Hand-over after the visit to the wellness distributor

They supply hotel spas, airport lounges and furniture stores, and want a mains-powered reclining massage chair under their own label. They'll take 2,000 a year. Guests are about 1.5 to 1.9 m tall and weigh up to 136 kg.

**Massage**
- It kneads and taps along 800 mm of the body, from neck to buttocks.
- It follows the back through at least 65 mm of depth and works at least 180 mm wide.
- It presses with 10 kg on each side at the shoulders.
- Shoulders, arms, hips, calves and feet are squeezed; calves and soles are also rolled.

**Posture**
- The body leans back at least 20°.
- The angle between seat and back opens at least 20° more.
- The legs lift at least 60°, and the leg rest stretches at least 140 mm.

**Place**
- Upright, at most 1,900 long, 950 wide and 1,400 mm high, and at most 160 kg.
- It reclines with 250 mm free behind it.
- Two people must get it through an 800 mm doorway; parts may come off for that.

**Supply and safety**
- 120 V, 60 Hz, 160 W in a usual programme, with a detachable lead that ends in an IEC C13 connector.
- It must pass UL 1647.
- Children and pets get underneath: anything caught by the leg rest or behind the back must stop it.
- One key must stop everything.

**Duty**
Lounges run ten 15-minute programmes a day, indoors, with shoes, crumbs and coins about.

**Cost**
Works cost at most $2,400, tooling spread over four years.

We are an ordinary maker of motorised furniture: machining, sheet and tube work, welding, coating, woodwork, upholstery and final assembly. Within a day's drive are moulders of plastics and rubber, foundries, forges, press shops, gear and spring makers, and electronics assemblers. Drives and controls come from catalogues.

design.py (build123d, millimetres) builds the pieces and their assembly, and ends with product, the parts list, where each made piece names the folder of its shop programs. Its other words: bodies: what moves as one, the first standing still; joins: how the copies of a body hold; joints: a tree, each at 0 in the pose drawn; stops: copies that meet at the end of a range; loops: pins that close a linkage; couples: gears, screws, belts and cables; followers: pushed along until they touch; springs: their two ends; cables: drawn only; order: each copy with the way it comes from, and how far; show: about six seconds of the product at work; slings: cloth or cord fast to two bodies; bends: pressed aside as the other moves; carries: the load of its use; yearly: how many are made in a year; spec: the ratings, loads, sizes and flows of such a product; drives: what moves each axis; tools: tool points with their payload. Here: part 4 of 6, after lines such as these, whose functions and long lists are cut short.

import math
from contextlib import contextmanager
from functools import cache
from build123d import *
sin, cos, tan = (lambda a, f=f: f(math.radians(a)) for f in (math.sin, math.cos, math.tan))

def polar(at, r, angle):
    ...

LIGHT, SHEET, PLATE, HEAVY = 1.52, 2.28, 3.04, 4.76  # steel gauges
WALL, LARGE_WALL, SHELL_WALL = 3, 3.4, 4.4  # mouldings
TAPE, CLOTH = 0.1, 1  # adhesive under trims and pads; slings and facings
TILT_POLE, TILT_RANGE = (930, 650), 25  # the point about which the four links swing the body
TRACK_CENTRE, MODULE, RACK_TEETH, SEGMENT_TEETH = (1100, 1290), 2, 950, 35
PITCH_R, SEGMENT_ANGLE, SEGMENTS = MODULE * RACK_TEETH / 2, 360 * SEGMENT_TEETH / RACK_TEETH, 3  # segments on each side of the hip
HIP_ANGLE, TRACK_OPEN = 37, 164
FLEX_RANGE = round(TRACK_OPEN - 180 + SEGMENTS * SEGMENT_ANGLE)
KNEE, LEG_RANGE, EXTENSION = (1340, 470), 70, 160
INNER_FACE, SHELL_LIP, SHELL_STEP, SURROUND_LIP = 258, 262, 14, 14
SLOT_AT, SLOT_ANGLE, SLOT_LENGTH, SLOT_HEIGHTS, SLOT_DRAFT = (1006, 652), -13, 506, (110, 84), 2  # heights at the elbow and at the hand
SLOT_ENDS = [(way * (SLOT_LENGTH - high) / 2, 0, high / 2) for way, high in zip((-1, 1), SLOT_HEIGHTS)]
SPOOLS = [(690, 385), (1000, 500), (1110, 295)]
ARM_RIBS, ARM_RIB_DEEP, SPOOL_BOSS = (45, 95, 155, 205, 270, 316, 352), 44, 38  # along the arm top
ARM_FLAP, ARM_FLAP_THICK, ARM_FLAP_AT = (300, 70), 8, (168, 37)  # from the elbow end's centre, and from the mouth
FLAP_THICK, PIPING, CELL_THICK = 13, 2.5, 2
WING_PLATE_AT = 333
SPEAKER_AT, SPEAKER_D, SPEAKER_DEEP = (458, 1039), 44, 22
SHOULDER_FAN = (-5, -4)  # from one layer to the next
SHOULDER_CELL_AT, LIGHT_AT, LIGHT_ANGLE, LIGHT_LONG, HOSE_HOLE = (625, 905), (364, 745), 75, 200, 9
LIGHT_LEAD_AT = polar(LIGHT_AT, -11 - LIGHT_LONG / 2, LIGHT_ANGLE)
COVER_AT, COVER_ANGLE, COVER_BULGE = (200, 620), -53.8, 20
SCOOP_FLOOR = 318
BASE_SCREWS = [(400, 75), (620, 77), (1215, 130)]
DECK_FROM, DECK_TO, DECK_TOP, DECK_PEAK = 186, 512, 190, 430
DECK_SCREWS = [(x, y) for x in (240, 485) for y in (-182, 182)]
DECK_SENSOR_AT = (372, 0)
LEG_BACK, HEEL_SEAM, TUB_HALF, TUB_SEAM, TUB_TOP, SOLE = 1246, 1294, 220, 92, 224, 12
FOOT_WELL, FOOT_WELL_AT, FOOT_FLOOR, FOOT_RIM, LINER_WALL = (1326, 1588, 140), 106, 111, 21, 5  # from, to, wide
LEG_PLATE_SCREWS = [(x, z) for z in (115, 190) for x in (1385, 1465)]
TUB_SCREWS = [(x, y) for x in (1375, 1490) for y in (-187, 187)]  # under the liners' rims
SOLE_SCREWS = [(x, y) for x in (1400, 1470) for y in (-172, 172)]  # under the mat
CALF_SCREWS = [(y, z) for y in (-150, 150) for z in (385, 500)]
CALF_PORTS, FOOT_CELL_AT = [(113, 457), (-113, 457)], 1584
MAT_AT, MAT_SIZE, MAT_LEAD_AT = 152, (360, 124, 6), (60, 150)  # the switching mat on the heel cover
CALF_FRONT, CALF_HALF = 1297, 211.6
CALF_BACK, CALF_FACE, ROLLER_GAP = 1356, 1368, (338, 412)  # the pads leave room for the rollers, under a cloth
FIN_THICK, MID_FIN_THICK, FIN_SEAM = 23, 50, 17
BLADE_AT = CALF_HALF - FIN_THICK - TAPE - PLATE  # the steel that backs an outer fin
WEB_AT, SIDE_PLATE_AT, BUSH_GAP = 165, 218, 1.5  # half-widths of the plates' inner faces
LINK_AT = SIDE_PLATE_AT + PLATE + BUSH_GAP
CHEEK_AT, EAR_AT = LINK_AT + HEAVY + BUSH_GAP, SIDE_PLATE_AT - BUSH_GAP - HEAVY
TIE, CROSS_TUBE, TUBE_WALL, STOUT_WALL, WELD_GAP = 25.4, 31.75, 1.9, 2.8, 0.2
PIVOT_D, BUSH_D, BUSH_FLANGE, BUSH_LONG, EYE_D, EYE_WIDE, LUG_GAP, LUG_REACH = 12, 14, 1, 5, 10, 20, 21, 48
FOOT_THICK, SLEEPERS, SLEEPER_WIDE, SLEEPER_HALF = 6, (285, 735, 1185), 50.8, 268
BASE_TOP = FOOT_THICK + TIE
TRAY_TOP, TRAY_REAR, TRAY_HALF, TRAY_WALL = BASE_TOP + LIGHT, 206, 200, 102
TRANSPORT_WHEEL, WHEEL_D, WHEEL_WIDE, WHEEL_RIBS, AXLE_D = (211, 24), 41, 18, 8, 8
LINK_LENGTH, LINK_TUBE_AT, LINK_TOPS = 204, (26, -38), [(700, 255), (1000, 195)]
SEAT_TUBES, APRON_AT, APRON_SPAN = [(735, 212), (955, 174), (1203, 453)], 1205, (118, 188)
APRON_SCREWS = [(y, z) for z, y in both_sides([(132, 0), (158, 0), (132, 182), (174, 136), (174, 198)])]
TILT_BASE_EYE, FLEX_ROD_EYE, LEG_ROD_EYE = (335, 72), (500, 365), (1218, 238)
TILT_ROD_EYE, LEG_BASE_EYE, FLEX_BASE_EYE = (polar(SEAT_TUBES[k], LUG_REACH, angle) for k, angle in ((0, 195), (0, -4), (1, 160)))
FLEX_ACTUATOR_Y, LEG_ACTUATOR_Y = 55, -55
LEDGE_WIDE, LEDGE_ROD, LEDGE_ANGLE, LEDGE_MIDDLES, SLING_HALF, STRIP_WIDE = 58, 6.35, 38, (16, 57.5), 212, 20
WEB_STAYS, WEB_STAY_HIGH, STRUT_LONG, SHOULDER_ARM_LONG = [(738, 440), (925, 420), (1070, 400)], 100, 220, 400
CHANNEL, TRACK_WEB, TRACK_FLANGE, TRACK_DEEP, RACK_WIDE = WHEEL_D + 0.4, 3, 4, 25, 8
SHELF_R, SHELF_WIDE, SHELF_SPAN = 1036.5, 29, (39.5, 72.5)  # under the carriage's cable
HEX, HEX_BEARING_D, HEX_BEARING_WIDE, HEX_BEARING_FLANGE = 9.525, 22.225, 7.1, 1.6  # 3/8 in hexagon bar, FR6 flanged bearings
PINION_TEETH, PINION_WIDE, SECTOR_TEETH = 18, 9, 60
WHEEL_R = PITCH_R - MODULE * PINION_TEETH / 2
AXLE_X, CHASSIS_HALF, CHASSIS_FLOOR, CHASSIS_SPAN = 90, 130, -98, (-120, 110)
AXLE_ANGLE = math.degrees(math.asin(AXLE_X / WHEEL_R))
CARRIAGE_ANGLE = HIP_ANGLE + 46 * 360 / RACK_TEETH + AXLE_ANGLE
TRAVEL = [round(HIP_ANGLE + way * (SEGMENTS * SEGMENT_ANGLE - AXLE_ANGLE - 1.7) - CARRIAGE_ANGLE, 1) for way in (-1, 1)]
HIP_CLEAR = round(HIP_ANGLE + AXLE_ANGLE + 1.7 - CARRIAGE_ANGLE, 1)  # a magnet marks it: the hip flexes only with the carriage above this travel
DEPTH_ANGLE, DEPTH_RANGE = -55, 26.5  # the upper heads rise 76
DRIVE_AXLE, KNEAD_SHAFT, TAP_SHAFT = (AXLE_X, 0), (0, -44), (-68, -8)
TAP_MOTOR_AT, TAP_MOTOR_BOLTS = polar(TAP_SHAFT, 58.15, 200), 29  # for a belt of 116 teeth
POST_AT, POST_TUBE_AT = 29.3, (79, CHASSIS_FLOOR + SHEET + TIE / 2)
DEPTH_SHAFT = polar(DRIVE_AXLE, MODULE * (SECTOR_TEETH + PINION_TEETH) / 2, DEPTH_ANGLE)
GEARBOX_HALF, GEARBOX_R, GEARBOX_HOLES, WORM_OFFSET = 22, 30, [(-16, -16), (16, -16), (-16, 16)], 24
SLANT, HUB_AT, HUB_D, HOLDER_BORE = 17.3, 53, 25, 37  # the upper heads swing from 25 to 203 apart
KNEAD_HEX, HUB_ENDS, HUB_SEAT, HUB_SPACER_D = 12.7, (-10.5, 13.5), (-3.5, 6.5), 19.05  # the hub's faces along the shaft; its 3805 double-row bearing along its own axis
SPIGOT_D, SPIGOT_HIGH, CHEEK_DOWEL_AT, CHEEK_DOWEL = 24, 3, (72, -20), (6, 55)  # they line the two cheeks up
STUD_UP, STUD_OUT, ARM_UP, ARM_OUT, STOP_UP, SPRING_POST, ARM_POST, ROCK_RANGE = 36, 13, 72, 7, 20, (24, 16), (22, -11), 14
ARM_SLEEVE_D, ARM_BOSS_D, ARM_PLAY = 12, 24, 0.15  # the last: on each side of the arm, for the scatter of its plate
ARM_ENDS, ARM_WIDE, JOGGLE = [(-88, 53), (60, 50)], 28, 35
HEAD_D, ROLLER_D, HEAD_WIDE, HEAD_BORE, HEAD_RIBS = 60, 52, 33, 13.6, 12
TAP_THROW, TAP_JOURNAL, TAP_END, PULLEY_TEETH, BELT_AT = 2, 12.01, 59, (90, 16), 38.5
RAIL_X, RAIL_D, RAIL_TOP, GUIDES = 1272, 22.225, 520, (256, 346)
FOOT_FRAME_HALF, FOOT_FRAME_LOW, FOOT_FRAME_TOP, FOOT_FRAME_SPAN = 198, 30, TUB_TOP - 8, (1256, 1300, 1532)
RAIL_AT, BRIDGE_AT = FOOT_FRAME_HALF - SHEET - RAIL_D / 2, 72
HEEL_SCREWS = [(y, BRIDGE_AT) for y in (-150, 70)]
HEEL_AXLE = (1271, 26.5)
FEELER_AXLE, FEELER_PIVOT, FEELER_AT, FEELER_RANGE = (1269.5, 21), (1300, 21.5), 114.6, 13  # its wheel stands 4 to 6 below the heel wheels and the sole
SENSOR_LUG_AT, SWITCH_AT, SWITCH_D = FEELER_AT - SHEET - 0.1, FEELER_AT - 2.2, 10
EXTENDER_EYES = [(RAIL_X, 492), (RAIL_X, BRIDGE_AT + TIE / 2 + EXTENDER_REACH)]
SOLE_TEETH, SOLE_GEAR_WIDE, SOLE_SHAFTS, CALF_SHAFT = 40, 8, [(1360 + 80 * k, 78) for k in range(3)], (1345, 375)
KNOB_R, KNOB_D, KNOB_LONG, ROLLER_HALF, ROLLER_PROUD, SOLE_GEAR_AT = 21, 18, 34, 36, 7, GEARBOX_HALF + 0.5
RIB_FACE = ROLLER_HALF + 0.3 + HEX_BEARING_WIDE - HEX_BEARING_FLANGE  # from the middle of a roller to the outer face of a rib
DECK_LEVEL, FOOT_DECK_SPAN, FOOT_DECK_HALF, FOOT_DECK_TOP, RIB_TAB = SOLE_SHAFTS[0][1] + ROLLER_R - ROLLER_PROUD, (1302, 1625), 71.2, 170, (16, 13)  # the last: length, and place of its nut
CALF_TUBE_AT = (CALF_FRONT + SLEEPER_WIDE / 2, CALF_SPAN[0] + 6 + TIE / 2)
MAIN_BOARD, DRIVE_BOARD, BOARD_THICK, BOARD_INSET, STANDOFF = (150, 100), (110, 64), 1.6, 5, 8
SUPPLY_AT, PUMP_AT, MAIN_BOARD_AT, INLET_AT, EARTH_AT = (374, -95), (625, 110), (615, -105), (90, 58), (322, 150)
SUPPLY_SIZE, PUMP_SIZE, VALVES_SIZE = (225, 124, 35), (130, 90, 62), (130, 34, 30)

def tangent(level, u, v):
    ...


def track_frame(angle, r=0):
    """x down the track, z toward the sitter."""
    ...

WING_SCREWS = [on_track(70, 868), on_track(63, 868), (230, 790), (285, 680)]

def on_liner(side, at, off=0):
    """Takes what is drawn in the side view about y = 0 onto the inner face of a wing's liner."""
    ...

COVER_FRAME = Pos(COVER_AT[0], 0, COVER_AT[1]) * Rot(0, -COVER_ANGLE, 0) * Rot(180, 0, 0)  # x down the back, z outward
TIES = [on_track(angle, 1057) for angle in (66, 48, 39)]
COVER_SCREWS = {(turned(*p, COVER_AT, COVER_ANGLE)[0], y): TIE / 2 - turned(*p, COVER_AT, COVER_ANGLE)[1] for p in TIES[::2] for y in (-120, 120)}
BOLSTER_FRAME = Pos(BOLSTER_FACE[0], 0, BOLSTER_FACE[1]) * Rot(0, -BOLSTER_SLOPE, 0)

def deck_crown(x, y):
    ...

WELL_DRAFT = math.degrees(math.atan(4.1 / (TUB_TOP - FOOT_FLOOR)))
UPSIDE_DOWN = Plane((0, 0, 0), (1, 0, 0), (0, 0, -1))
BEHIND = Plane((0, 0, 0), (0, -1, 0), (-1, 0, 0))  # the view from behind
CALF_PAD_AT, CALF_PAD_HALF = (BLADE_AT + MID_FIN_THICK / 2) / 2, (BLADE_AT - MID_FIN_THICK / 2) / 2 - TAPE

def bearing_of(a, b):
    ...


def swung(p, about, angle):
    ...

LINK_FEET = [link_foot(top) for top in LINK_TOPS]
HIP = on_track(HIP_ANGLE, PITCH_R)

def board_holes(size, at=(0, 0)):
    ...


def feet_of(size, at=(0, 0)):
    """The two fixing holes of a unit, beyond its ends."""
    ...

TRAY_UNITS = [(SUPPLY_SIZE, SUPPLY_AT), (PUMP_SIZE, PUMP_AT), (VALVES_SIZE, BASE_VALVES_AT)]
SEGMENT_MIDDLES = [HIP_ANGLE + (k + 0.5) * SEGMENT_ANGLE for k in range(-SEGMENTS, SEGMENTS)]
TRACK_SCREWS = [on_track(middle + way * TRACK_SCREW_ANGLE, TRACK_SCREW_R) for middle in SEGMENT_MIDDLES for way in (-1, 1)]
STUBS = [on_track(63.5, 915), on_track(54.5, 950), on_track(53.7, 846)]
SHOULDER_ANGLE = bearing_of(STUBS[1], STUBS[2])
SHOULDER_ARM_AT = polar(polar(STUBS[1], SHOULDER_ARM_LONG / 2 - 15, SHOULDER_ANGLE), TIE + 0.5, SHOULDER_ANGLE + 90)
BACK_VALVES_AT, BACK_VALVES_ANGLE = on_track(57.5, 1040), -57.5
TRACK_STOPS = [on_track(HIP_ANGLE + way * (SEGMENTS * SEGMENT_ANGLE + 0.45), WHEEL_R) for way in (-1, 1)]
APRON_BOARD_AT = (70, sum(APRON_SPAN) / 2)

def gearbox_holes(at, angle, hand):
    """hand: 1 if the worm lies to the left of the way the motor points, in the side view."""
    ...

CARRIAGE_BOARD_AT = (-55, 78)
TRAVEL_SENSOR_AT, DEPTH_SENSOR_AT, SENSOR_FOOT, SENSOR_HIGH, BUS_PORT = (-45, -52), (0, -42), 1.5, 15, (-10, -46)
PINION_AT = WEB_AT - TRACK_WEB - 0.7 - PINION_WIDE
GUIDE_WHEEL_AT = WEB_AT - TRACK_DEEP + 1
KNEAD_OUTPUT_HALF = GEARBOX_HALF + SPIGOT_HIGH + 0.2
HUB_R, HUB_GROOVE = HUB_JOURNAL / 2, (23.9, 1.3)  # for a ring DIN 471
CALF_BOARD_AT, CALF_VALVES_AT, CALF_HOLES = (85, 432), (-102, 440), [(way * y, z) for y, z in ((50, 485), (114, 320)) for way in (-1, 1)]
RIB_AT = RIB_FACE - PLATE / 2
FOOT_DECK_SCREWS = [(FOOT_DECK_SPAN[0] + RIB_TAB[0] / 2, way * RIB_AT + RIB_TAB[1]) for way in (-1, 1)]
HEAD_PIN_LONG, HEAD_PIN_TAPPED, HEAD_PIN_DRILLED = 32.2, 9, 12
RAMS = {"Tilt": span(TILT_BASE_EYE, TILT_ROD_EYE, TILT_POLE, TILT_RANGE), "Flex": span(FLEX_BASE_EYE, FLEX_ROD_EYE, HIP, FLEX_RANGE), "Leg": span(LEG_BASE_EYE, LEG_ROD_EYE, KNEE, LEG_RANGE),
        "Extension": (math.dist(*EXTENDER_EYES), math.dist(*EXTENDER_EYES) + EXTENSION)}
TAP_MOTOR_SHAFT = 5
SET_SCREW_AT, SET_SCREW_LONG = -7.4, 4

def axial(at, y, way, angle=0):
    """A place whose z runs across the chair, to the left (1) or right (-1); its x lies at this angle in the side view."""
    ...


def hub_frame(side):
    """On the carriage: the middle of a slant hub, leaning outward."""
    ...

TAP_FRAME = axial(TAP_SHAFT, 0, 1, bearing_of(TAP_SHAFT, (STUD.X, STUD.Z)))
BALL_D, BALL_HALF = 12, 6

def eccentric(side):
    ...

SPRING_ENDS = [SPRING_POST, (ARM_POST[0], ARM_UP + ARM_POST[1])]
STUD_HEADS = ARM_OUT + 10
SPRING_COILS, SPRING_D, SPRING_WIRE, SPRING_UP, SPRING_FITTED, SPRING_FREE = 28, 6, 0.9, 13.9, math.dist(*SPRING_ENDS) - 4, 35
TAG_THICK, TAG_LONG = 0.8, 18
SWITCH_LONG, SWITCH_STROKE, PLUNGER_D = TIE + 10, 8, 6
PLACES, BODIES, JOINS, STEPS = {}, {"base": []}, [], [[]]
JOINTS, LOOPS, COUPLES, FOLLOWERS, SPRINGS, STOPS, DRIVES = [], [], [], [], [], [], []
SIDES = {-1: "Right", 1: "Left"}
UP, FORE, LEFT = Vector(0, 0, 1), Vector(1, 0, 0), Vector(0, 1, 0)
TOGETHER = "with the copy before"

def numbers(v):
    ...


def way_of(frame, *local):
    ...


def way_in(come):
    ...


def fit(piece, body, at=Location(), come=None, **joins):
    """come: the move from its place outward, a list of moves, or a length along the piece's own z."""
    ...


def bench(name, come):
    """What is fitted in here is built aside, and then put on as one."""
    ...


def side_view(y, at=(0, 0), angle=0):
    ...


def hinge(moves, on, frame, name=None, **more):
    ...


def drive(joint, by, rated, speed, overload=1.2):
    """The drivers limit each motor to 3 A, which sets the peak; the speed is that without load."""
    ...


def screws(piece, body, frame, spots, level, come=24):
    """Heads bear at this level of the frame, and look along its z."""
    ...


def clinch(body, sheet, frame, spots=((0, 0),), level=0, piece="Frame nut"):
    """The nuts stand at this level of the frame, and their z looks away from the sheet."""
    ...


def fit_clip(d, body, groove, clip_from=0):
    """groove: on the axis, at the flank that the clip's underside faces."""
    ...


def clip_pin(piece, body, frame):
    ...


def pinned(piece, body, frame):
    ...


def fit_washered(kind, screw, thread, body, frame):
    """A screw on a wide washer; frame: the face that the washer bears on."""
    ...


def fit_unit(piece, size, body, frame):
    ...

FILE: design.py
def fit_board(piece, size, body, sheet, far_face):
    for p in board_holes(size):
        fit("Standoff", body, far_face * Pos(*p), -14, press=sheet)
    fit(piece, body, far_face * Pos(0, 0, STANDOFF), 30)
    screws("Board screw", body, far_face, board_holes(size), STANDOFF + BOARD_THICK)


def fit_wheel(name, on, face, thick, come):
    """A wheel beside a plate; face: on that side of the plate, looking away from it."""
    fit("Wheel", name, face * Pos(0, 0, 0.25), come)
    pinned("Wheel pin" if thick == SHEET else "Transport pin", on, face * Pos(0, 0, -thick) * Rot(180, 0, 0))
    hinge(name, on, face * Pos(0, 0, WHEEL_WIDE / 2))


def fit_bearing(kind, frame, body, seat, shaft_body, come=20):
    """Both rings in one step; gives the inner ring."""
    fit(kind + " outer", body, frame, come, press=seat)
    return fit(kind + " inner", shaft_body, frame, TOGETHER)


def fit_gearmotor(body, shaft_body, frame, at, y, angle, hand, phase, come):
    pieces = {"kneading shaft": ("Kneading motor", "Kneading output"), "depth shaft": ("Depth motor", "Depth output")}.get(shaft_body, ("Gearmotor", "Gearmotor output"))
    case = fit(pieces[0], body, frame * side_view(y, at, angle) * Rot(90 - 90 * hand, 0, 0), come)
    return case, fit(pieces[1], shaft_body, frame * axial(at, y, 1, phase), TOGETHER)


def gearbox_screws(body, frame, at, angle, hand, y, way):
    for p in gearbox_holes(at, angle, hand):
        fit("Gearbox screw", body, frame * axial(p, y, way), 16)


def fit_ram(name, y, base, rod, come, bodies, motor=1):
    angle = bearing_of(base, rod)
    return [fit(f"{name} {part}", body, side_view(y, at, angle) * Rot(90 - 90 * motor, 0, 0), way) for part, body, at, way in zip(("actuator", "rod"), bodies, (base, rod), (come, TOGETHER))]


LUG_AT = (LUG_GAP + HEAVY) / 2


def clevis(body, at, y, way, clip_from=0):
    pinned("Clevis pin", body, axial(at, y + way * (LUG_AT + HEAVY / 2), way, clip_from))


def swinging_ram(name, on, pushes, y, base, rod, come, motor):
    """An actuator that closes a loop; gives its case and rod."""
    case, ram = f"{name.lower()} case", f"{name.lower()} rod"
    pair = fit_ram(name, y, base, rod, come, (case, ram), motor)
    clevis(on, base, y, motor, 90)
    clevis(pushes, rod, y, motor, 90 if name == "Tilt" else 200)
    hinge(case, on, axial(base, y, -1))
    JOINTS.append({"name": ram, "type": "slide", "on": case, "moves": ram, "at": numbers(side_view(y, base)), "axis": [cos(bearing_of(base, rod)), 0, sin(bearing_of(base, rod))]})
    LOOPS.append({"between": [ram, pushes], "at": numbers(side_view(y, rod)), "axis": [0, 1, 0]})
    return pair


def ram_drive(joint, name, pair, newtons, mm_a_second, degrees):
    """The actuator's force and speed, brought to the joint through its mean lever."""
    lever = abs(RAMS[name][1] - RAMS[name][0]) / math.radians(abs(degrees))
    drive(joint, pair, newtons * lever / 1000, math.degrees(mm_a_second / lever))

def build_base():
    level = FOOT_THICK + TIE / 2
    tubes = [fit("Sleeper", "base", Pos(SLEEPERS[0], 0, level))]
    for rear, front in zip(SLEEPERS, SLEEPERS[1:]):
        rails = [fit("Base rail", "base", Pos((rear + front) / 2, side * (CHEEK_AT + TIE / 2), level) * Rot(0, 0, 90), FORE * 40, weld=tubes[-1]) for side in SIDES]
        tubes += [*rails, fit("Sleeper", "base", Pos(front, 0, level), FORE * 40, weld=rails)]
    for side in SIDES:
        cheek = fit("Base cheek", "base", side_view(side * (CHEEK_AT + PLATE / 2)), UP * 60, weld=[*tubes[::3], *tubes[1 + (side > 0)::3]])
        for p in BASE_SCREWS:
            clinch("base", cheek, axial(p, side * CHEEK_AT, -side))
    tray = fit("Base tray", "base", come=UP * 120, weld=tubes[:4:3])
    fit("Base front", "base", Pos(SLEEPERS[2] + (SLEEPER_WIDE + LIGHT) / 2, 0, 0) * Rot(0, 0, 90), FORE * 30, weld=tubes[-1])
    for side in SIDES:
        fit("Base lug", "base", side_view(side * LUG_AT), UP * 60, weld=tubes[0])
        fit("Wheel lug", "base", side_view(side * (CHEEK_AT - WHEEL_WIDE - 0.7 - PLATE / 2)), FORE * -40, weld=tubes[0])
        for x, sleeper in zip(SLEEPERS, tubes[::3]):
            fit("Base foot", "base", Pos(x - 14 * (x == SLEEPERS[2]) - 14 * (x == SLEEPERS[0]), side * (SLEEPER_HALF - 18), 0), -20, glue=sleeper)
        fit_wheel(SIDES[side].lower() + " transport wheel", "base", axial(TRANSPORT_WHEEL, side * CHEEK_AT, -side, 180), PLATE, FORE * -60)
    for piece, (size, at) in zip(("Power supply", "Air pump", "Valve bank"), TRAY_UNITS):
        fit_unit(piece, size, "base", Pos(*at, TRAY_TOP))
    fit_board("Main board", MAIN_BOARD, "base", tray, Pos(*MAIN_BOARD_AT, BASE_TOP))
    at = Location(Plane((TRAY_REAR - LIGHT / 2, *INLET_AT), (0, -1, 0), (-1, 0, 0)))
    fit("Inlet boot", "base", at, -30, press=fit("Mains inlet", "base", at, 40, snap=tray))
    fit("Earth stud", "base", Pos(*EARTH_AT, BASE_TOP), -14, press=tray)
    fit("Earth tag", "base", Pos(*EARTH_AT, TRAY_TOP), 14)
    fit("Earth nut", "base", Pos(*EARTH_AT, TRAY_TOP + TAG_THICK), 14)


LINK_SWING = bearing_of(LINK_FEET[0], swung(LINK_TOPS[0], TILT_POLE, TILT_RANGE)) - bearing_of(LINK_FEET[0], LINK_TOPS[0])


def build_links():
    for body, foot, top, flip in zip(("rear links", "front links"), LINK_FEET, LINK_TOPS, (0, 180)):
        link_at = lambda y: side_view(y, foot, bearing_of(foot, top)) * Rot(flip, 0, 0)
        with bench(body, UP * 200):
            tube = fit("Link tube", body, link_at(0) * Pos(LINK_TUBE_AT[0], 0, LINK_TUBE_AT[1]))
            for side in SIDES:
                link = fit("Shift link", body, link_at(side * (LINK_AT + HEAVY / 2)), LEFT * side * 20, weld=tube)
                fit("Pivot bush", body, axial(foot, side * (LINK_AT + HEAVY), side), 12, press=link)
                fit("Pivot bush", body, axial(top, side * LINK_AT, -side), 12, press=link)
        for side in SIDES:
            pinned("Pivot pin", "base", axial(foot, side * (CHEEK_AT + PLATE), side, 90))
    hinge("rear links", "base", axial(LINK_FEET[0], 0, math.copysign(1, -LINK_SWING)), "tilt", range=[0, round(abs(LINK_SWING), 1)])  # the swing of the links, which tilts the body by TILT_RANGE
    hinge("front links", "base", axial(LINK_FEET[1], 0, -1))
    hinge("seat", "rear links", axial(LINK_TOPS[0], 0, -1))
    LOOPS.append({"between": ["front links", "seat"], "at": numbers(side_view(0, LINK_TOPS[1])), "axis": [0, 1, 0]})


def fit_segment(body, k, side, come):
    return fit("Track segment", body, track_frame(SEGMENT_MIDDLES[k], WHEEL_R) * axial((0, 0), side * WEB_AT, -side, 90 - 90 * side), come)


def segment_screws(body, segments):
    for side in SIDES:
        for p in TRACK_SCREWS[2 * segments[0]:2 * segments[-1] + 2]:
            fit("Boss screw", body, axial(p, side * (WEB_AT + PLATE), side), 200 if p in TRACK_SCREWS[7:] else 18)


def fit_magnet(body, end, segment):
    """Behind the right track, where the carriage's sensor stands at this end of the travel."""
    angle = CARRIAGE_ANGLE + end - math.degrees(TRAVEL_SENSOR_AT[0] / PITCH_R)
    fit("Track magnet", body, track_frame(angle, WHEEL_R + CHANNEL / 2 + TRACK_FLANGE + TAPE) * Pos(0, TRACK_DEEP - 4 - WEB_AT, 0) * Rot(180, 0, 0), 12, glue=segment)


def ledge_frame(middle, side, y):
    """On the right side a strip lies end for end, so that its holes are outboard there too."""
    return track_frame(middle - side * LEDGE_ANGLE / 2) * Pos(0, side * y, 0) * Rot(0, 0, 90 - 90 * side)


def fit_ledge(body, middle, side, web):
    toward = way_of(track_frame(middle), 0, 0, 60)
    ledge = fit("Pad ledge", body, ledge_frame(middle, side, SLING_HALF - LEDGE_WIDE / 2), toward, weld=web)
    fit("Ledge rod", body, ledge_frame(middle, side, SLING_HALF - LEDGE_WIDE - LEDGE_ROD / 2 + 0.1), LEFT * -side * 20, weld=ledge)


def fit_stops(body, at):
    for side in SIDES:
        fit("Track stop", body, axial(at, side * WEB_AT, -side), 20)
        fit("Frame screw", body, axial(at, side * (WEB_AT + PLATE), side), 18)


def build_seat():
    with bench("seat frame", UP * 400):
        tubes = []
        web = fit("Seat web", "seat", side_view(-WEB_AT - PLATE / 2))
        for piece, at in zip(("Seat tube", "Seat tube", "Front tube"), SEAT_TUBES):
            tubes.append(fit(piece, "seat", side_view(0, at), LEFT * 80, weld=web))
        for y, k, eye in ((LEG_ACTUATOR_Y, 0, LEG_BASE_EYE), (0, 0, TILT_ROD_EYE), (FLEX_ACTUATOR_Y, 1, FLEX_BASE_EYE)):
            for way in (-1, 1):
                fit("Seat lug", "seat", side_view(y + way * LUG_AT, SEAT_TUBES[k], bearing_of(SEAT_TUBES[k], eye)), LEFT * 300, weld=tubes[k])
        webs = {-1: web, 1: fit("Seat web", "seat", side_view(WEB_AT + PLATE / 2), LEFT * 70, weld=tubes)}
        plates = []
        for side in SIDES:
            fit_ledge("seat", LEDGE_MIDDLES[0], side, webs[side])
            stays = [fit("Web stay", "seat", Pos(x, side * (WEB_AT + PLATE), z) * Rot(0, 0, 90 * side), LEFT * side * 60, weld=webs[side]) for x, z in WEB_STAYS]
            plates.append(fit("Side plate", "seat", side_view(side * (SIDE_PLATE_AT + PLATE / 2)), LEFT * side * 20, weld=tubes + stays))
            for piece, at, beyond in zip(("Spool", "Long spool", "Long spool"), SPOOLS, (0, SPOOL_BOSS, SPOOL_BOSS)):
                fit(piece, "seat", side_view(side * (INNER_FACE + beyond + SIDE_PLATE_AT + PLATE) / 2, at), LEFT * side * 20, weld=plates[-1])
        apron = fit("Apron", "seat", Pos(APRON_AT + LIGHT / 2, 0, 0) * Rot(0, 0, 90), FORE * 30, weld=plates)
        fit_board("Drive board", DRIVE_BOARD, "seat", apron, Location(Plane((APRON_AT + LIGHT, *APRON_BOARD_AT), (0, -1, 0), (-1, 0, 0))))
        front = Location(Plane.YZ.offset(APRON_AT + LIGHT))
        fit("Apron cover", "seat", front, 30)
        screws("Unit screw", "seat", front, APRON_SCREWS, WALL)
        for side in SIDES:
            for k in range(SEGMENTS):
                fit_segment("seat", k, side, 40)
        segment_screws("seat", range(SEGMENTS))
        fit_stops("seat", TRACK_STOPS[0])
        fit_magnet("seat", TRAVEL[0], "Track segment-1")
    for side in SIDES:
        for top in LINK_TOPS:
            pinned("Pivot pin", "seat", axial(top, side * (LINK_AT + BUSH_LONG + 0.2), side, 0))
    ram_drive("tilt", "Tilt", swinging_ram("Tilt", "base", "seat", 0, TILT_BASE_EYE, TILT_ROD_EYE, Vector(-60, 0, 160), 1), 4000, 8, LINK_SWING)
    deck = fit("Rear deck", "base", come=[UP * 150, FORE * -400])
    screws("Cover screw", "base", Location(), DECK_SCREWS, TRAY_TOP + WALL, 170)
    fit("Deck sensor", "base", Location(Plane((*DECK_SENSOR_AT, deck_crown(*DECK_SENSOR_AT) + 2 * TAPE), (1, 0, 2 * (DECK_PEAK - DECK_SENSOR_AT[0]) / 720), tangent(deck_crown, *DECK_SENSOR_AT).z_dir)), 20, glue=deck)


CARRIAGE = track_frame(CARRIAGE_ANGLE, math.sqrt(WHEEL_R ** 2 - AXLE_X ** 2))
TRAVEL_PHASE, DEPTH_PHASE = AXLE_ANGLE - 90, DEPTH_ANGLE + 180  # a tooth of each pinion stands in a gap
OUTWARD = way_of(CARRIAGE, 0, 0, 1)
AT_REST = dict.fromkeys(("tilt", "flex", "travel", "depth"), 0)


def build_arm(side):
    name, hub = SIDES[side].lower(), CARRIAGE * hub_frame(side)
    holder_body, arm_body, mirror = name + " holder", name + " arm", lambda p: (-side * p[0], p[1])
    arm_at = hub * Pos(0, ARM_UP, ARM_OUT)
    fit("Hub spacer", "kneading shaft", CARRIAGE * axial(KNEAD_SHAFT, side * KNEAD_OUTPUT_HALF, side), 50)
    with bench(name + " massage arm", LEFT * side * 60):
        holder = fit("Arm holder", holder_body, hub)
        inner = fit_bearing("Hub bearing", hub, holder_body, holder, "kneading shaft")
        fit("Holder ring", holder_body, hub * Pos(0, 0, HUB_SEAT[1] + 0.05), 20)
        fit("Slant hub", "kneading shaft", hub * Rot(0, 0, 90), 30, press=inner)
        fit("Hub ring", "kneading shaft", hub * Pos(0, 0, HUB_SEAT[0] - HUB_GROOVE[1] + 0.05), -20)
        peg_ = fit("Stop dowel", holder_body, hub * Pos(0, ARM_UP + STOP_UP, -5.5), 25, press=holder)
        fit("Long stud", holder_body, hub * Pos(*mirror(SPRING_POST), STUD_HEADS), 25, press=holder)
        axles = [arm_at * Pos(*mirror(end), JOGGLE + PLATE) for end in ARM_ENDS]
        with bench(arm_body, way_of(hub, 0, 0, 30)):
            arm = fit(SIDES[side] + " massage arm", arm_body, arm_at)
            for at in axles:
                fit("Head pin", arm_body, at, 40, weld=arm)
        fit("Short stud", arm_body, arm_at * Pos(*mirror(ARM_POST), STUD_HEADS - ARM_OUT), 15, press=arm)
        fit("Arm sleeve", holder_body, arm_at * Pos(0, 0, -ARM_PLAY), 12)
        fit_washered("Arm", "Arm screw", 8, holder_body, arm_at * Pos(0, 0, PLATE + ARM_PLAY))
        low, high = ((hub * Pos(*mirror(p), SPRING_UP)).position for p in SPRING_ENDS)
        along = (high - low).normalized()
        spring = fit("Arm spring", holder_body, Location(Plane(low + along * 2, z_dir=along)), way_of(hub, -side * 30, 0, 0))
        SPRINGS.append({"copy": spring, "from": [holder_body, numbers(low + along * 2)], "to": [arm_body, numbers(high - along * 2)]})
        hinge(holder_body, "kneading shaft", hub)
        hinge(arm_body, holder_body, arm_at * Rot(90 + 90 * side, 0, 0), range=[0, ROCK_RANGE])
        STOPS.extend({"joint": arm_body, "at": at, "between": [arm, peg_]} for at in (0, ROCK_RANGE))
        for piece, axle, body in zip(("Massage head", "Lower roller"), axles, (name + " head", name + " roller")):
            at = axle * Pos(0, 0, -PLATE - 0.4) * Rot(180, 0, 0)
            with bench(body, way_of(at, 0, 0, 50)):
                fit("Head bush", body, at, 40, press=fit(piece, body, at))
            fit_washered("Head", "Frame screw", 4, arm_body, axle * Pos(0, 0, -HEAD_PIN_LONG) * Rot(180, 0, 0))
            hinge(body, arm_body, at * Pos(0, 0, HEAD_WIDE / 2))
    fit_washered("Hub", "Hub screw", 6, "kneading shaft", CARRIAGE * axial(KNEAD_SHAFT, side * (HUB_AT + HUB_ENDS[1]), side))
    crank, stud = CARRIAGE * eccentric(side), hub * Pos(0, STUD_UP, STUD_OUT)
    run, across = (stud.position - crank.position).normalized(), way_of(stud, 0, 0, 1)
    fit("Rod link", name + " link", Location(Plane(crank.position, run, across - run * run.dot(across))), LEFT * side * 18)
    for at, body in ((crank, "tapping shaft"), (stud, holder_body)):
        fit("Rod ball", body, at, TOGETHER)
    for at, body in ((crank, "tapping shaft"), (stud, holder_body)):
        fit("Link screw", body, at * Pos(0, 0, BALL_HALF), 26)
    JOINTS.append({"name": name + " link", "type": "ball", "on": holder_body, "moves": name + " link", "at": numbers(stud), "axis": numbers(run)})
    LOOPS.append({"type": "ball", "between": [name + " link", "tapping shaft"], "at": numbers(crank)})


def build_cradle():
    """Gives the inner rings that the travel shaft passes."""
    pair = fit_gearmotor("cradle", "kneading shaft", CARRIAGE, KNEAD_SHAFT, 0, 180, 1, 90, None)
    fit("Kneading shaft", "kneading shaft", CARRIAGE * axial(KNEAD_SHAFT, 0, 1, 90), 100)
    hinge("kneading shaft", "cradle", CARRIAGE * axial(KNEAD_SHAFT, 0, 1), "kneading", after=AT_REST)
    drive("kneading", pair, GEARMOTOR_NM, GEARMOTOR_SPEED)
    pivots, journals, face = [], [], GEARBOX_HALF + HEAVY
    for side, piece in zip(SIDES, ("Cradle cheek", "Motor cheek")):
        cheek = fit(piece, "cradle", CARRIAGE * side_view(side * (GEARBOX_HALF + HEAVY / 2)), LEFT * side * 60)
        if side > 0:
            fit("Cheek dowel", "cradle", CARRIAGE * axial(CHEEK_DOWEL_AT, -CHEEK_DOWEL[1] / 2, 1), 70, press=["Cradle cheek-1", cheek])
        pivots.append(fit_bearing("Hex bearing", CARRIAGE * axial(DRIVE_AXLE, side * face, side, TRAVEL_PHASE), "cradle", cheek, "travel shaft"))
        journals.append(fit_bearing("Tapping bearing", CARRIAGE * axial(TAP_SHAFT, side * face, side), "cradle", cheek, "tapping shaft", 25))
    for side in SIDES:
        gearbox_screws("cradle", CARRIAGE, KNEAD_SHAFT, 180, 1, side * face, side)
    fit("Track magnet", "cradle", CARRIAGE * axial((KNEAD_SHAFT[0], KNEAD_SHAFT[1] - 28), -face - TAPE, -1), 12, glue="Cradle cheek-1")
    fit("Tapping shaft", "tapping shaft", CARRIAGE * TAP_FRAME, 100, press=journals)
    at = CARRIAGE * axial(TAP_MOTOR_AT, GEARBOX_HALF, 1, 110)
    motor = fit("Tapping motor", "cradle", at, -60), fit("Tapping rotor", "tapping rotor", at, TOGETHER)
    screws("Gearbox screw", "cradle", at, [(way * TAP_MOTOR_BOLTS / 2, 0) for way in (-1, 1)], HEAVY)
    pulleys = []
    for piece, body, centre, d, turn in (("Small pulley", "tapping rotor", TAP_MOTOR_AT, TAP_MOTOR_SHAFT, 20), ("Large pulley", "tapping shaft", TAP_SHAFT, TAP_JOURNAL, -90)):
        at = CARRIAGE * axial(centre, BELT_AT, 1, turn)
        pulleys.append(fit(piece, body, at, 50))
        fit("Set screw", body, at * Pos(-d / 2 - SET_SCREW_LONG, 0, SET_SCREW_AT) * Rot(0, -90, 0), 30)
    belt_ = fit("Tapping belt", "cradle", CARRIAGE * side_view(BELT_AT), {"in_place": "wound"})  # it is walked over the flanges, with the left link off
    COUPLES.append({"follows": "tapping rotor", "drive": "tapping", "between": pulleys, "belt": belt_})
    hinge("tapping shaft", "cradle", CARRIAGE * TAP_FRAME, "tapping", after=AT_REST)
    hinge("tapping rotor", "cradle", CARRIAGE * axial(TAP_MOTOR_AT, GEARBOX_HALF, 1))
    ratio = PULLEY_TEETH[0] / PULLEY_TEETH[1]
    drive("tapping", motor, 0.16 * ratio * 0.95, 6 * 3000 / ratio, 1.5)
    for side in SIDES:
        build_arm(side)
    return pivots


def build_carriage(rack):
    """rack: the segment in which the left pinion stands."""
    wall, inside = CHASSIS_HALF + SHEET, CHASSIS_HALF - GEARBOX_HALF
    hinge("carriage", "back", axial(TRACK_CENTRE, 0, 1), "travel", range=TRAVEL)  # it passes onto the seat's track only while the hip is closed, and is then carried by the seat
    hinge("cradle", "carriage", CARRIAGE * axial(DRIVE_AXLE, 0, 1), "depth", range=[0, DEPTH_RANGE])
    chassis = fit("Chassis", "carriage", CARRIAGE)
    tube = fit("Carriage tube", "carriage", CARRIAGE * side_view(0, POST_TUBE_AT), OUTWARD * 100, weld=chassis)
    fit("Pinion guard", "carriage", CARRIAGE, OUTWARD * 100, weld=chassis)
    posts = [fit("Bearing post", "carriage", CARRIAGE * side_view(side * (POST_AT + HEAVY / 2)), OUTWARD * 100, weld=tube) for side in SIDES]
    axles = {side: CARRIAGE * axial((-AXLE_X, 0), side * CHASSIS_HALF, -side, 180) for side in SIDES}
    for at in axles.values():
        fit("Idler pin", "carriage", at, 30, weld=chassis)
    fit("Large grommet", "carriage", CARRIAGE * axial(BUS_PORT, CHASSIS_HALF, 1), 12, snap=chassis)
    fit_board("Drive board", DRIVE_BOARD, "carriage", chassis, CARRIAGE * Pos(*CARRIAGE_BOARD_AT, CHASSIS_FLOOR))
    for at in (CARRIAGE * axial(TRAVEL_SENSOR_AT, -wall, -1), CARRIAGE * Pos(*DEPTH_SENSOR_AT, CHASSIS_FLOOR + SHEET)):
        clinch("carriage", chassis, at * Rot(180, 0, 0), level=SHEET, piece="Sensor nut")
        fit("Limit sensor", "carriage", at, 20)
        screws("Board screw", "carriage", at, [(0, 0)], SENSOR_FOOT)
    pairs, rings = {}, {}
    for body, at, side, phase in (("travel shaft", DRIVE_AXLE, -1, TRAVEL_PHASE), ("depth shaft", DEPTH_SHAFT, 1, DEPTH_PHASE)):
        pairs[body] = fit_gearmotor("carriage", body, CARRIAGE, at, side * inside, 180, -side, phase, [LEFT * -side * 10, OUTWARD * 120])
        gearbox_screws("carriage", CARRIAGE, at, 180, -side, side * wall, side)
        seats = [*((way * (POST_AT + HEAVY), way, post) for way, post in zip(SIDES, posts)), (-side * wall, -side, chassis)]
        rings[body] = [fit_bearing("Hex bearing", CARRIAGE * axial(at, y, way, phase), "carriage", seat, body) for y, way, seat in seats]
        hinge(body, "carriage", CARRIAGE * axial(at, 0, 1))
    pinions = [fit("Pinion", "depth shaft", CARRIAGE * axial(DEPTH_SHAFT, side * (POST_AT - 1 - PINION_WIDE), side, DEPTH_PHASE), OUTWARD * 100) for side in SIDES]
    fit("Depth shaft", "depth shaft", CARRIAGE * axial(DEPTH_SHAFT, 0, 1, DEPTH_PHASE), -280, glue=pinions + rings["depth shaft"])
    with bench("cradle", way_of(CARRIAGE, *polar((0, 0), 160, DEPTH_PHASE)[:1], 0, 160 * sin(DEPTH_PHASE))):
        pivots = build_cradle()
    shaft = fit("Travel shaft", "travel shaft", CARRIAGE * axial(DRIVE_AXLE, 0, 1, TRAVEL_PHASE), 310, glue=pivots + rings["travel shaft"])
    for side, name in SIDES.items():
        body, at = name.lower() + " guide wheel", CARRIAGE * axial(DRIVE_AXLE, side * GUIDE_WHEEL_AT, side, TRAVEL_PHASE)
        with bench(body, LEFT * side * 40):
            JOINS.append([fit_bearing("Hex bearing", at * Rot(180, 0, 0), body, fit("Guide wheel", body, at), "travel shaft"), shaft, "glue"])
        hinge(body, "travel shaft", at)
        pinion = fit("Pinion", "travel shaft", CARRIAGE * axial(DRIVE_AXLE, side * PINION_AT, side, TRAVEL_PHASE), 20, glue=shaft)
        idler = axles[side] * Rot(180, 0, 0) * Pos(0, 0, SHEET + 0.25)
        fit("Wheel", name.lower() + " idler", idler, 30)
        clip_pin("Idler pin", "carriage", axles[side])
        hinge(name.lower() + " idler", "carriage", idler * Pos(0, 0, WHEEL_WIDE / 2))
    COUPLES.append({"follows": "travel shaft", "drive": "travel", "ratio": -RACK_TEETH / PINION_TEETH, "between": [pinion, rack]})
    COUPLES.append({"follows": "depth shaft", "drive": "depth", "ratio": -SECTOR_TEETH / PINION_TEETH, "between": [pinions[0], "Cradle cheek-1"]})
    for joint, ratio, torque, speed in (("travel", RACK_TEETH / PINION_TEETH, GEARMOTOR_NM, GEARMOTOR_SPEED), ("depth", SECTOR_TEETH / PINION_TEETH, DEPTH_NM, DEPTH_SPEED)):
        drive(joint, pairs[joint + " shaft"], torque * ratio * MESH, speed / ratio)


def build_back():
    hinge("back", "seat", axial(HIP, 0, -1), "flex", range=[0, FLEX_RANGE])  # the controller gives less of it as the tilt nears its end
    with bench("back frame", way_of(track_frame(HIP_ANGLE), -300, 0, 0)):
        web = fit("Back web", "back", side_view(-WEB_AT - PLATE / 2))
        ties = [fit("Rail tie", "back", side_view(0, at, COVER_ANGLE), LEFT * 80, weld=web) for at in TIES]
        for way in (-1, 1):
            fit("Flex lever", "back", side_view(FLEX_ACTUATOR_Y + way * LUG_AT), LEFT * 200, weld=ties[2])
        webs, ears, segments = {-1: web, 1: fit("Back web", "back", side_view(WEB_AT + PLATE / 2), LEFT * 70, weld=ties)}, {}, {}
        for side in SIDES:
            for at, tie in zip(TIES[:2], ties):
                foot = side_view(side * (WEB_AT + PLATE), polar(at, TIE / 2, COVER_ANGLE + 90), COVER_ANGLE + 90)
                fit("Back strut", "back", foot * Rot(-90 * side, 0, 0), LEFT * side * 60, weld=[tie, webs[side]])
            ears[side] = fit("Hip ear", "back", side_view(side * (EAR_AT + HEAVY / 2)), LEFT * side * 20, weld=ties[1:])
            fit_ledge("back", LEDGE_MIDDLES[1], side, webs[side])
            stubs = [fit("Wing stub", "back", side_view(side * (WING_PLATE_AT + WEB_AT + PLATE) / 2, at), LEFT * side * 20, weld=webs[side]) for at in STUBS]
            plate = fit("Wing plate", "back", side_view(side * (WING_PLATE_AT + SHEET / 2)), LEFT * side * 20, weld=stubs)
            fit("Shoulder arm", "back", side_view(side * (WING_PLATE_AT - TIE / 2), SHOULDER_ARM_AT, SHOULDER_ANGLE) * Rot(0, 0, 90), LEFT * -side * 30, weld=plate)
        fit("Cable shelf", "back", track_frame(SHELF_SPAN[0]) * Pos(0, WEB_AT - SHELF_WIDE / 2, 0), LEFT * -40, weld=webs[1])
        for side in SIDES:
            for at, tie in zip(TIES, ties):
                fit("Tube plug", "back", axial(at, side * (EAR_AT + HEAVY), side, COVER_ANGLE), 16, press=tie)
            fit("Pivot bush", "back", axial(HIP, side * (EAR_AT + HEAVY), side), 12, press=ears[side])
            clinch("back", webs[side], axial(BACK_VALVES_AT, side * WEB_AT, -side, BACK_VALVES_ANGLE), feet_of(VALVES_SIZE))
            fit_unit("Valve bank", VALVES_SIZE, "back", axial(BACK_VALVES_AT, side * (WEB_AT + PLATE), side, BACK_VALVES_ANGLE))
            segments[side] = [fit_segment("back", k, side, 40) for k in range(SEGMENTS, 2 * SEGMENTS)]
        segment_screws("back", range(SEGMENTS, 2 * SEGMENTS))
        with bench("carriage", {"turn": {"at": numbers(side_view(0, TRACK_CENTRE)), "axis": [0, 1, 0], "angle": 32}, **way_in(UP * 100)}):
            build_carriage(segments[1][1])  # its own motor drives it in from the top, and the stops close the channels
        fit_stops("back", TRACK_STOPS[1])
        for end, k in ((HIP_CLEAR, 0), (TRAVEL[1], 2)):
            fit_magnet("back", end, segments[-1][k])
    for side in SIDES:
        pinned("Pivot pin", "seat", axial(HIP, side * (SIDE_PLATE_AT + PLATE), side, 60))
    ram_drive("flex", "Flex", swinging_ram("Flex", "seat", "back", FLEX_ACTUATOR_Y, FLEX_BASE_EYE, FLEX_ROD_EYE, [Vector(20, 0, 44), LEFT * -40, FORE * 100 + UP * 300], 1), 4000, 6, FLEX_RANGE)


def fit_cell(piece, body, wall, frame, come=20):
    return fit(piece, body, frame * Pos(0, 0, TAPE), come, glue=wall)


def fit_hinge(body, wall, frame, come=20):
    """The webbing on which a flap swings open as its cells swell."""
    return fit_cell("Flap hinge", body, wall, frame, come)


FLAP_OFF = 2 * TAPE + CELL_THICK + FLAP_THICK / 2  # from a wall to the middle of the flap on it
LAYER = FLAP_OFF + FLAP_THICK / 2
ANKLE_CELL_AT, CALF_CELLS, FOOT_CELLS, ARM_CELLS = (CALF_FRONT + SLEEPER_WIDE, 268), [(1436, 400), (1482, 400)], [(1436, 146), (1436, 191)], (-70, 70)
CALF_HINGE_AT, FOOT_HINGE_AT, HIP_HINGE_AT, SHOULDER_HINGE, CALF_HEATER_AT = (1405, 400), (1436, 221), (950, 536), ((548, 866), -56), 451


GEARMOTOR_NM, GEARMOTOR_SPEED, MESH = 8, 240, 0.9  # rated torque, degrees a second, and what a pair of gears passes on
DEPTH_NM, DEPTH_SPEED = 18, 96  # 54 N m at the cradle, where 10 kg on both upper heads, the sling and its own weight ask 49


def lay_rollers(body, at, phase, out, spacers):
    """spacers: piece, the y where it starts, and its way."""
    for side in SIDES:
        fit("Knob roller", body, axial(at, side * FOOT_WELL_AT, 1, phase), out)
    for name, y, way, come in spacers:
        fit(name, body, axial(at, y + way * 0.2, way), come)


def close_shaft(piece, body, at, phase, face, clip_from):
    """The shaft is pushed through rollers, spacers and bearings, and a clip closes each end."""
    fit(piece, body, axial(at, 0, 1, phase), 2 * FOOT_FRAME_HALF + 60)
    for side in SIDES:
        fit_clip(EYE_D, body, axial(at, side * (face + HEX_BEARING_FLANGE + 0.1), side, clip_from))

def build_calf():
    back = CALF_FRONT - SHEET
    plate = fit("Calf plate", "calf", Pos(CALF_FRONT - SHEET / 2, 0, 0) * Rot(0, 0, 90))
    clinch("calf", plate, Location(Plane.YZ), CALF_SCREWS + feet_of(VALVES_SIZE, CALF_VALVES_AT), CALF_FRONT)
    tube = fit("Calf tube", "calf", side_view(0, CALF_TUBE_AT), FORE * 60, weld=plate)
    cheeks, blades, rear = {}, {}, lambda at: Location(Plane((back, *at), (0, -1, 0), (-1, 0, 0)))
    for side in SIDES:
        cheeks[side] = fit("Calf cheek", "calf", side_view(side * (EAR_AT + HEAVY / 2)), LEFT * side * 20, weld=[plate, tube])
        blades[side] = fit("Fin blade", "calf", side_view(side * (BLADE_AT + PLATE / 2)), FORE * 60, weld=[plate, tube])
        fit("Leg lever", "calf", side_view(LEG_ACTUATOR_Y + side * LUG_AT), FORE * -30, weld=plate)
        fit("Extender lug", "calf", side_view(side * LUG_AT, EXTENDER_EYES[0]), FORE * -30, weld=plate)
        bracket = fit("Floating bracket" if side > 0 else "Guide bracket", "calf", side_view(side * RAIL_AT), FORE * -30, weld=plate)
        for z in GUIDES:
            fit("Rail bush", "calf", Pos(RAIL_X, side * RAIL_AT, z + PLATE / 2), 14, snap=bracket)
    fit("Motor bracket", "calf", side_view(GEARBOX_HALF + SHEET / 2, CALF_SHAFT), FORE * 30, weld=plate)
    for at in CALF_HOLES:
        fit("Large grommet", "calf", rear(at) * Pos(0, 0, -SHEET), -12, snap=plate)
    fit_board("Drive board", DRIVE_BOARD, "calf", plate, rear(CALF_BOARD_AT) * Pos(0, 0, -SHEET))
    fit_unit("Valve bank", VALVES_SIZE, "calf", rear(CALF_VALVES_AT))
    pair = fit_gearmotor("calf", "calf rollers", Location(), CALF_SHAFT, 0, 90, -1, 0, FORE * 90)
    gearbox_screws("calf", Location(), CALF_SHAFT, 90, -1, GEARBOX_HALF + SHEET, 1)
    middle = fit("Middle fin", "calf", come=[LEFT * -60, FORE * 120], glue=plate)
    for side in SIDES:
        fit("Pivot bush", "calf", axial(KNEE, side * (EAR_AT + HEAVY), side), 12, press=cheeks[side])
        fit("Outer fin", "calf", side_view(side * (CALF_HALF - FIN_THICK / 2)), FORE * 300, glue=blades[side])
        fit_cell("Small cell", "calf", tube, Location(Plane((ANKLE_CELL_AT[0], side * FOOT_WELL_AT, ANKLE_CELL_AT[1]), (0, 1, 0), (1, 0, 0))))
        for wall, y, way in ((middle, side * MID_FIN_THICK / 2, side), (blades[side], side * BLADE_AT, -side)):
            for at in CALF_CELLS:
                fit_cell("Small cell", "calf", wall, axial(at, y, way, 90))
            fit("Calf flap", "calf", side_view(y + way * FLAP_OFF), LEFT * way * 20, glue=fit_hinge("calf", wall, axial(CALF_HINGE_AT, y, way, 90)))
    for side in SIDES:
        fit("Motor spacer", "calf rollers", axial(CALF_SHAFT, side * (GEARBOX_HALF + 0.2), side), [LEFT * side * 30, FORE * 300])
    lay_rollers("calf rollers", CALF_SHAFT, 0, FORE * 300, [("End spacer", side * (FOOT_WELL_AT + ROLLER_HALF), side, 110) for side in SIDES])
    for side in SIDES:
        fit_bearing("Hex bearing", axial(CALF_SHAFT, side * (EAR_AT + HEAVY), side), "calf", cheeks[side], "calf rollers")
    close_shaft("Calf shaft", "calf rollers", CALF_SHAFT, 0, EAR_AT + HEAVY, 0)
    hinge("calf rollers", "calf", axial(CALF_SHAFT, 0, 1))
    drive("calf rollers", pair, GEARMOTOR_NM, GEARMOTOR_SPEED)


def build_feeler(frame, guard):
    """The switch's spring holds the lever down; it opens after 1.5 of the wheel's rise."""
    with bench("feeler", UP * -50):
        lever = fit("Feeler lever", "feeler lever", side_view(FEELER_AT))
        fit_wheel("floor feeler", "feeler lever", axial(FEELER_AXLE, FEELER_AT + SHEET / 2, 1, 180), SHEET, UP * -50)
    pivot = axial(FEELER_PIVOT, FEELER_AT + SHEET / 2 + 0.15, 1, -90)
    pinned("Feeler pin", "foot", pivot)
    JOINTS.insert(-1, {"name": "feeler", "type": "hinge", "on": "foot", "moves": "feeler lever", "at": numbers(side_view(FEELER_AT, FEELER_PIVOT)), "axis": [0, 1, 0], "range": [0, FEELER_RANGE]})
    STOPS.extend({"joint": "feeler", "at": at, "between": [lever, stop]} for at, stop in ((0, frame), (FEELER_RANGE, guard)))
    at = Pos(RAIL_X, SWITCH_AT, BRIDGE_AT - TIE / 2)
    fit("Feeler switch", "foot", at, 70)
    plunger = fit("Feeler plunger", "feeler plunger", at, TOGETHER)
    JOINTS.append({"name": "feeler plunger", "type": "slide", "on": "foot", "moves": "feeler plunger", "at": numbers(at), "axis": [0, 0, 1], "range": [0, SWITCH_STROKE]})
    FOLLOWERS.append({"joint": "feeler plunger", "between": [plunger, lever], "toward": -1})


def build_foot():
    wall = FOOT_FRAME_HALF - SHEET
    frame = fit("Foot frame", "foot")
    clinch("foot", frame, Location(), SOLE_SCREWS, FOOT_FRAME_LOW + SHEET)
    clinch("foot", frame, Location(UPSIDE_DOWN), TUB_SCREWS, SHEET - FOOT_FRAME_TOP)
    bridge = fit("Foot bridge", "foot", side_view(0, (RAIL_X, BRIDGE_AT)), FORE * -50, weld=frame)
    for side in SIDES:
        fit("Leg rail", "foot", Pos(RAIL_X, side * RAIL_AT, (RAIL_TOP + BRIDGE_AT + TIE / 2) / 2) * Rot(90, 0, 0), UP * 150, weld=[bridge, frame])
        fit("Extender lug", "foot", side_view(side * LUG_AT, EXTENDER_EYES[1], -90), UP * 30, weld=bridge)
    guard = fit("Heel guard", "foot", Pos(FOOT_FRAME_SPAN[1] - LIGHT / 2, 0, 0) * Rot(0, 0, 90), UP * 200, weld=frame)
    fit("Sensor lug", "foot", side_view(SENSOR_LUG_AT), UP * -30, weld=frame)
    ribs = {}
    for side, way in ((side, way) for side in SIDES for way in (-1, 1)):
        y = side * FOOT_WELL_AT + way * RIB_AT
        ribs[side, way] = fit("Deck rib", "foot", side_view(y), UP * 200, weld=frame)
        clinch("foot", ribs[side, way], Pos(FOOT_DECK_SCREWS[0][0], y + RIB_TAB[1], DECK_LEVEL - SHEET - PLATE) * Rot(180, 0, 0))
    fit("Motor bracket", "foot", side_view(GEARBOX_HALF + SHEET / 2, SOLE_SHAFTS[0]), UP * 200, weld=frame)
    for side, name in SIDES.items():
        fit_wheel(name.lower() + " heel wheel", "foot", axial(HEEL_AXLE, side * wall, -side, 90 - 90 * side) * Rot(0, 0, 180), SHEET, UP * -50)
    build_feeler(frame, guard)
    pair = fit_gearmotor("foot", "heel rollers", Location(), SOLE_SHAFTS[0], 0, 90, -1, 0, UP * 200)
    gearbox_screws("foot", Location(), SOLE_SHAFTS[0], 90, -1, GEARBOX_HALF + SHEET, 1)
    before = None
    for k, (body, at) in enumerate(zip(("heel rollers", "arch rollers", "toe rollers"), SOLE_SHAFTS)):
        phase = k % 2 * 180 / SOLE_TEETH
        for (side, way), rib_ in ribs.items():
            fit_bearing("Hex bearing", axial(at, side * FOOT_WELL_AT + way * RIB_FACE, way, phase), "foot", rib_, body)
        gear = fit("Sole gear", body, axial(at, -SOLE_GEAR_AT, -1, phase), [LEFT * -12, UP * 200])
        spacers = [("Short spacer", -SOLE_GEAR_AT - SOLE_GEAR_WIDE, -1, UP * 200), ("Long spacer", -SOLE_GEAR_AT, 1, UP * 200)]
        lay_rollers(body, at, phase, UP * 200, spacers if k else spacers[:1])
        close_shaft("Sole shaft", body, at, phase, FOOT_WELL_AT + RIB_FACE, 90)
        hinge(body, "foot", axial(at, 0, 1), "sole rollers" if k == 0 else None)
        if before:
            COUPLES.append({"follows": body, "drive": before[0], "ratio": -1, "between": [gear, before[1]]})
        before = JOINTS[-1]["name"], gear
    drive("sole rollers", pair, GEARMOTOR_NM, GEARMOTOR_SPEED)
    sole = fit("Sole cover", "foot", come=UP * -100)
    screws("Frame screw", "foot", Location(UPSIDE_DOWN), SOLE_SCREWS, WALL - FOOT_FRAME_LOW)
    fit("Sole mat", "foot", Pos(0, 0, SOLE - TAPE), -20, glue=sole)


def cover_foot():
    for side, name in SIDES.items():
        plate = fit(name + " leg plate", "foot", come=LEFT * side * 60)
        for p in LEG_PLATE_SCREWS:
            fit("Cover screw", "foot", axial(p, side * (FOOT_FRAME_HALF - SHEET), -side), 18)
        fit(name + " leg trim", "foot", come=LEFT * side * 30, glue=plate)


def well_wall(side, way):
    """Takes the side view onto a wall of a foot well."""
    return Pos(0, side * FOOT_WELL_AT + way * (FOOT_WELL[2] / 2 - 0.5 - LINER_WALL), TUB_TOP) * Rot(-way * WELL_DRAFT, 0, 0) * Pos(0, 0, -TUB_TOP)


def line_foot():
    for side in SIDES:
        at = side_view(side * FOOT_WELL_AT)
        deck = fit("Foot deck", "foot", at, UP * 200)
        screws("Frame screw", "foot", at, FOOT_DECK_SCREWS, DECK_LEVEL)
        cloth = fit("Sole cloth", "foot", at, UP * 200, glue=deck)
        fit_cell("Small cell", "foot", cloth, at * Pos(FOOT_CELL_AT, 0, DECK_LEVEL + TAPE + CLOTH) * Rot(0, 0, 90), [UP * 12, FORE * -70, UP * 130])
    tub = fit("Foot tub", "foot", come=UP * 220)
    screws("Frame screw", "foot", Location(), TUB_SCREWS, FOOT_FRAME_TOP + WALL)
    for side, name in SIDES.items():
        fit(name + " toe trim", "foot", come=FORE * 30, glue=tub)
        liner = fit("Foot liner", "foot", side_view(side * FOOT_WELL_AT), UP * 130, glue=tub)
        for way in (-1, 1):
            wall, come = well_wall(side, way), [LEFT * -way * 6, UP * 130]
            for at in FOOT_CELLS:
                fit_cell("Small cell", "foot", liner, wall * axial(at, 0, -way), come)
            fit("Foot flap", "foot", wall * side_view(-way * FLAP_OFF), come, glue=fit_hinge("foot", liner, wall * axial(FOOT_HINGE_AT, 0, -way), come))


def build_legs():
    hinge("calf", "seat", axial(KNEE, 0, -1), "leg lift", range=[0, LEG_RANGE])
    JOINTS.append({"name": "extension", "type": "slide", "on": "calf", "moves": "foot", "at": [RAIL_X, 0, GUIDES[0]], "axis": [0, 0, -1], "range": [0, EXTENSION], "after": {"leg lift": 40}})
    with bench("leg unit", FORE * 400):
        build_calf()
        with bench("foot section", UP * -320):
            build_foot()
            cover_foot()
            line_foot()
            pair = fit_ram("Extension", 0, *EXTENDER_EYES, FORE * -80, ("calf", "foot"))
            clevis("foot", EXTENDER_EYES[1], 0, 1, 180)
            cover = fit("Heel cover", "foot", come=FORE * -80)
            screws("Boss screw", "foot", Location(BEHIND), HEEL_SCREWS, WALL + TIE / 2 - RAIL_X)
            fit("Safety mat", "foot", Location(BEHIND) * Pos(0, MAT_AT, TAPE - LEG_BACK), 20, glue=cover)
        clevis("calf", EXTENDER_EYES[0], 0, 1, 180)
        drive("extension", pair, 750, 15)
        STOPS.extend({"joint": "extension", "at": at, "between": pair} for at in (0, EXTENSION))
        fit("Calf cover", "calf", come=FORE * -110)
        screws("Frame screw", "calf", Location(BEHIND), CALF_SCREWS, SHEET + WALL - CALF_FRONT, 60)
    for side in SIDES:
        pinned("Pivot pin", "seat", axial(KNEE, side * (EAR_AT + HEAVY - BUSH_LONG - 0.2), -side, 120))
        at, fins = side_view(side * CALF_PAD_AT), ["Middle fin-1", f"Fin blade-{1 + (side > 0)}"]
        pads = [fit("Ankle pad", "calf", at, FORE * 300, glue=fins), fit("Calf pad", "calf", at, UP * 300, glue=fins)]
        fit("Calf cloth", "calf", at, FORE * 300, glue=pads)
        fit_cell("Calf heater", "calf", pads[1], at * Location(Plane((CALF_FACE, 0, CALF_HEATER_AT), (0, 1, 0), (1, 0, 0))), 60)
    ram_drive("leg lift", "Leg", swinging_ram("Leg", "seat", "calf", LEG_ACTUATOR_Y, LEG_BASE_EYE, LEG_ROD_EYE, [UP * 60, LEFT * 40, FORE * -28, Vector(-62, 0, 330)], -1), 2000, 16, LEG_RANGE)


def cover_base():
    for side, name in SIDES.items():
        cover = fit(name + " base cover", "base", come=LEFT * side * 120)
        for p in BASE_SCREWS:
            fit("Frame screw", "base", axial(p, side * (CHEEK_AT + PLATE + WALL), side), 100)
        fit("Base inlay", "base", side_view(side * (SCOOP_FLOOR + 1.5 + TAPE)), LEFT * side * 30, glue=cover)


def shoulder_layer(side, k):
    return on_liner(side, (630, 0), k * LAYER) * Pos(k * SHOULDER_FAN[0], 0, -k * SHOULDER_FAN[1])


def cover_back():
    for side, name in SIDES.items():
        plate, inner = f"Wing plate-{1 + (side > 0)}", lambda at, angle=0: axial(at, side * WING_PLATE_AT, -side, angle)
        fit("Light strip", "back", axial(LIGHT_AT, side * (WING_PLATE_AT + SHEET + TAPE), side, LIGHT_ANGLE), 20, glue=plate)
        for p in (TRACK_SCREWS[10], LIGHT_LEAD_AT):
            fit("Small grommet", "back", axial(p, side * WING_PLATE_AT, side), 12, snap=plate)
        wing = fit(name + " wing", "back", come=LEFT * side * 400)
        for p in WING_SCREWS:
            fit("Boss screw", "back", inner(p), 18)
        facing = fit("Wing facing", "back", side_view(side * (WING_PLATE_AT + SHEET + TAPE + CLOTH / 2)), LEFT * side * 60, glue=plate)
        fit(name + " band", "back", come=LEFT * side * 60, glue=facing)
        fit(name + " badge", "back", come=LEFT * side * 30, glue=wing)
        fit("Speaker", "back", inner(SPEAKER_AT) * Pos(0, 0, TAPE), 30, glue=plate)
        liner = wall = fit(name + " liner", "back", come=[LEFT * -side * 30, way_of(BOLSTER_FRAME, 0, 0, 400)], glue=plate)
        fit("Speaker grille", "back", on_liner(side, SPEAKER_AT, 1 + TAPE), LEFT * -side * 20, glue=liner)
        for k in range(3):
            layer = shoulder_layer(side, k)
            fit_cell("Large cell", "back", wall, layer * axial(SHOULDER_CELL_AT, 0, -side, -20))
            strap = fit_hinge("back", wall, layer * axial(SHOULDER_HINGE[0], 0, -side, SHOULDER_HINGE[1]))
            wall = fit("Shoulder flap", "back", layer * side_view(-side * FLAP_OFF), LEFT * -side * 20, glue=strap)
    cover = fit("Rear cover", "back", COVER_FRAME, 120)
    screws("Tie screw", "back", COVER_FRAME, COVER_SCREWS, lambda a, y: COVER_SCREWS[a, y] + WALL, 50)
    fit("Back mat", "back", COVER_FRAME, 20, glue=cover)


def slot_wall(side, way):
    """Under the middle of the flap on the upper (1) or lower (-1) wall of a forearm slot."""
    (rear, _, wide), (front, _, narrow) = SLOT_ENDS
    (run, deep), lean = ARM_FLAP_AT, math.degrees(math.asin((wide - narrow) / (front - rear)))
    u, v = polar(polar((rear, 0), wide - deep * tan(SLOT_DRAFT), way * (90 - lean)), run, -way * lean)
    wall = Plane((u, side * deep, v), (cos(lean), 0, -way * sin(lean)), (-sin(lean), -side * tan(SLOT_DRAFT), -way * cos(lean)))
    return side_view(side * INNER_FACE, SLOT_AT, SLOT_ANGLE) * Location(wall)


def in_slot(side, way, x, deeper):
    return slot_wall(side, way) * Pos(x, -side * way * deeper, 0)


ARM_CELL_DEEPER, ARM_HINGE_DEEPER = -12, 19
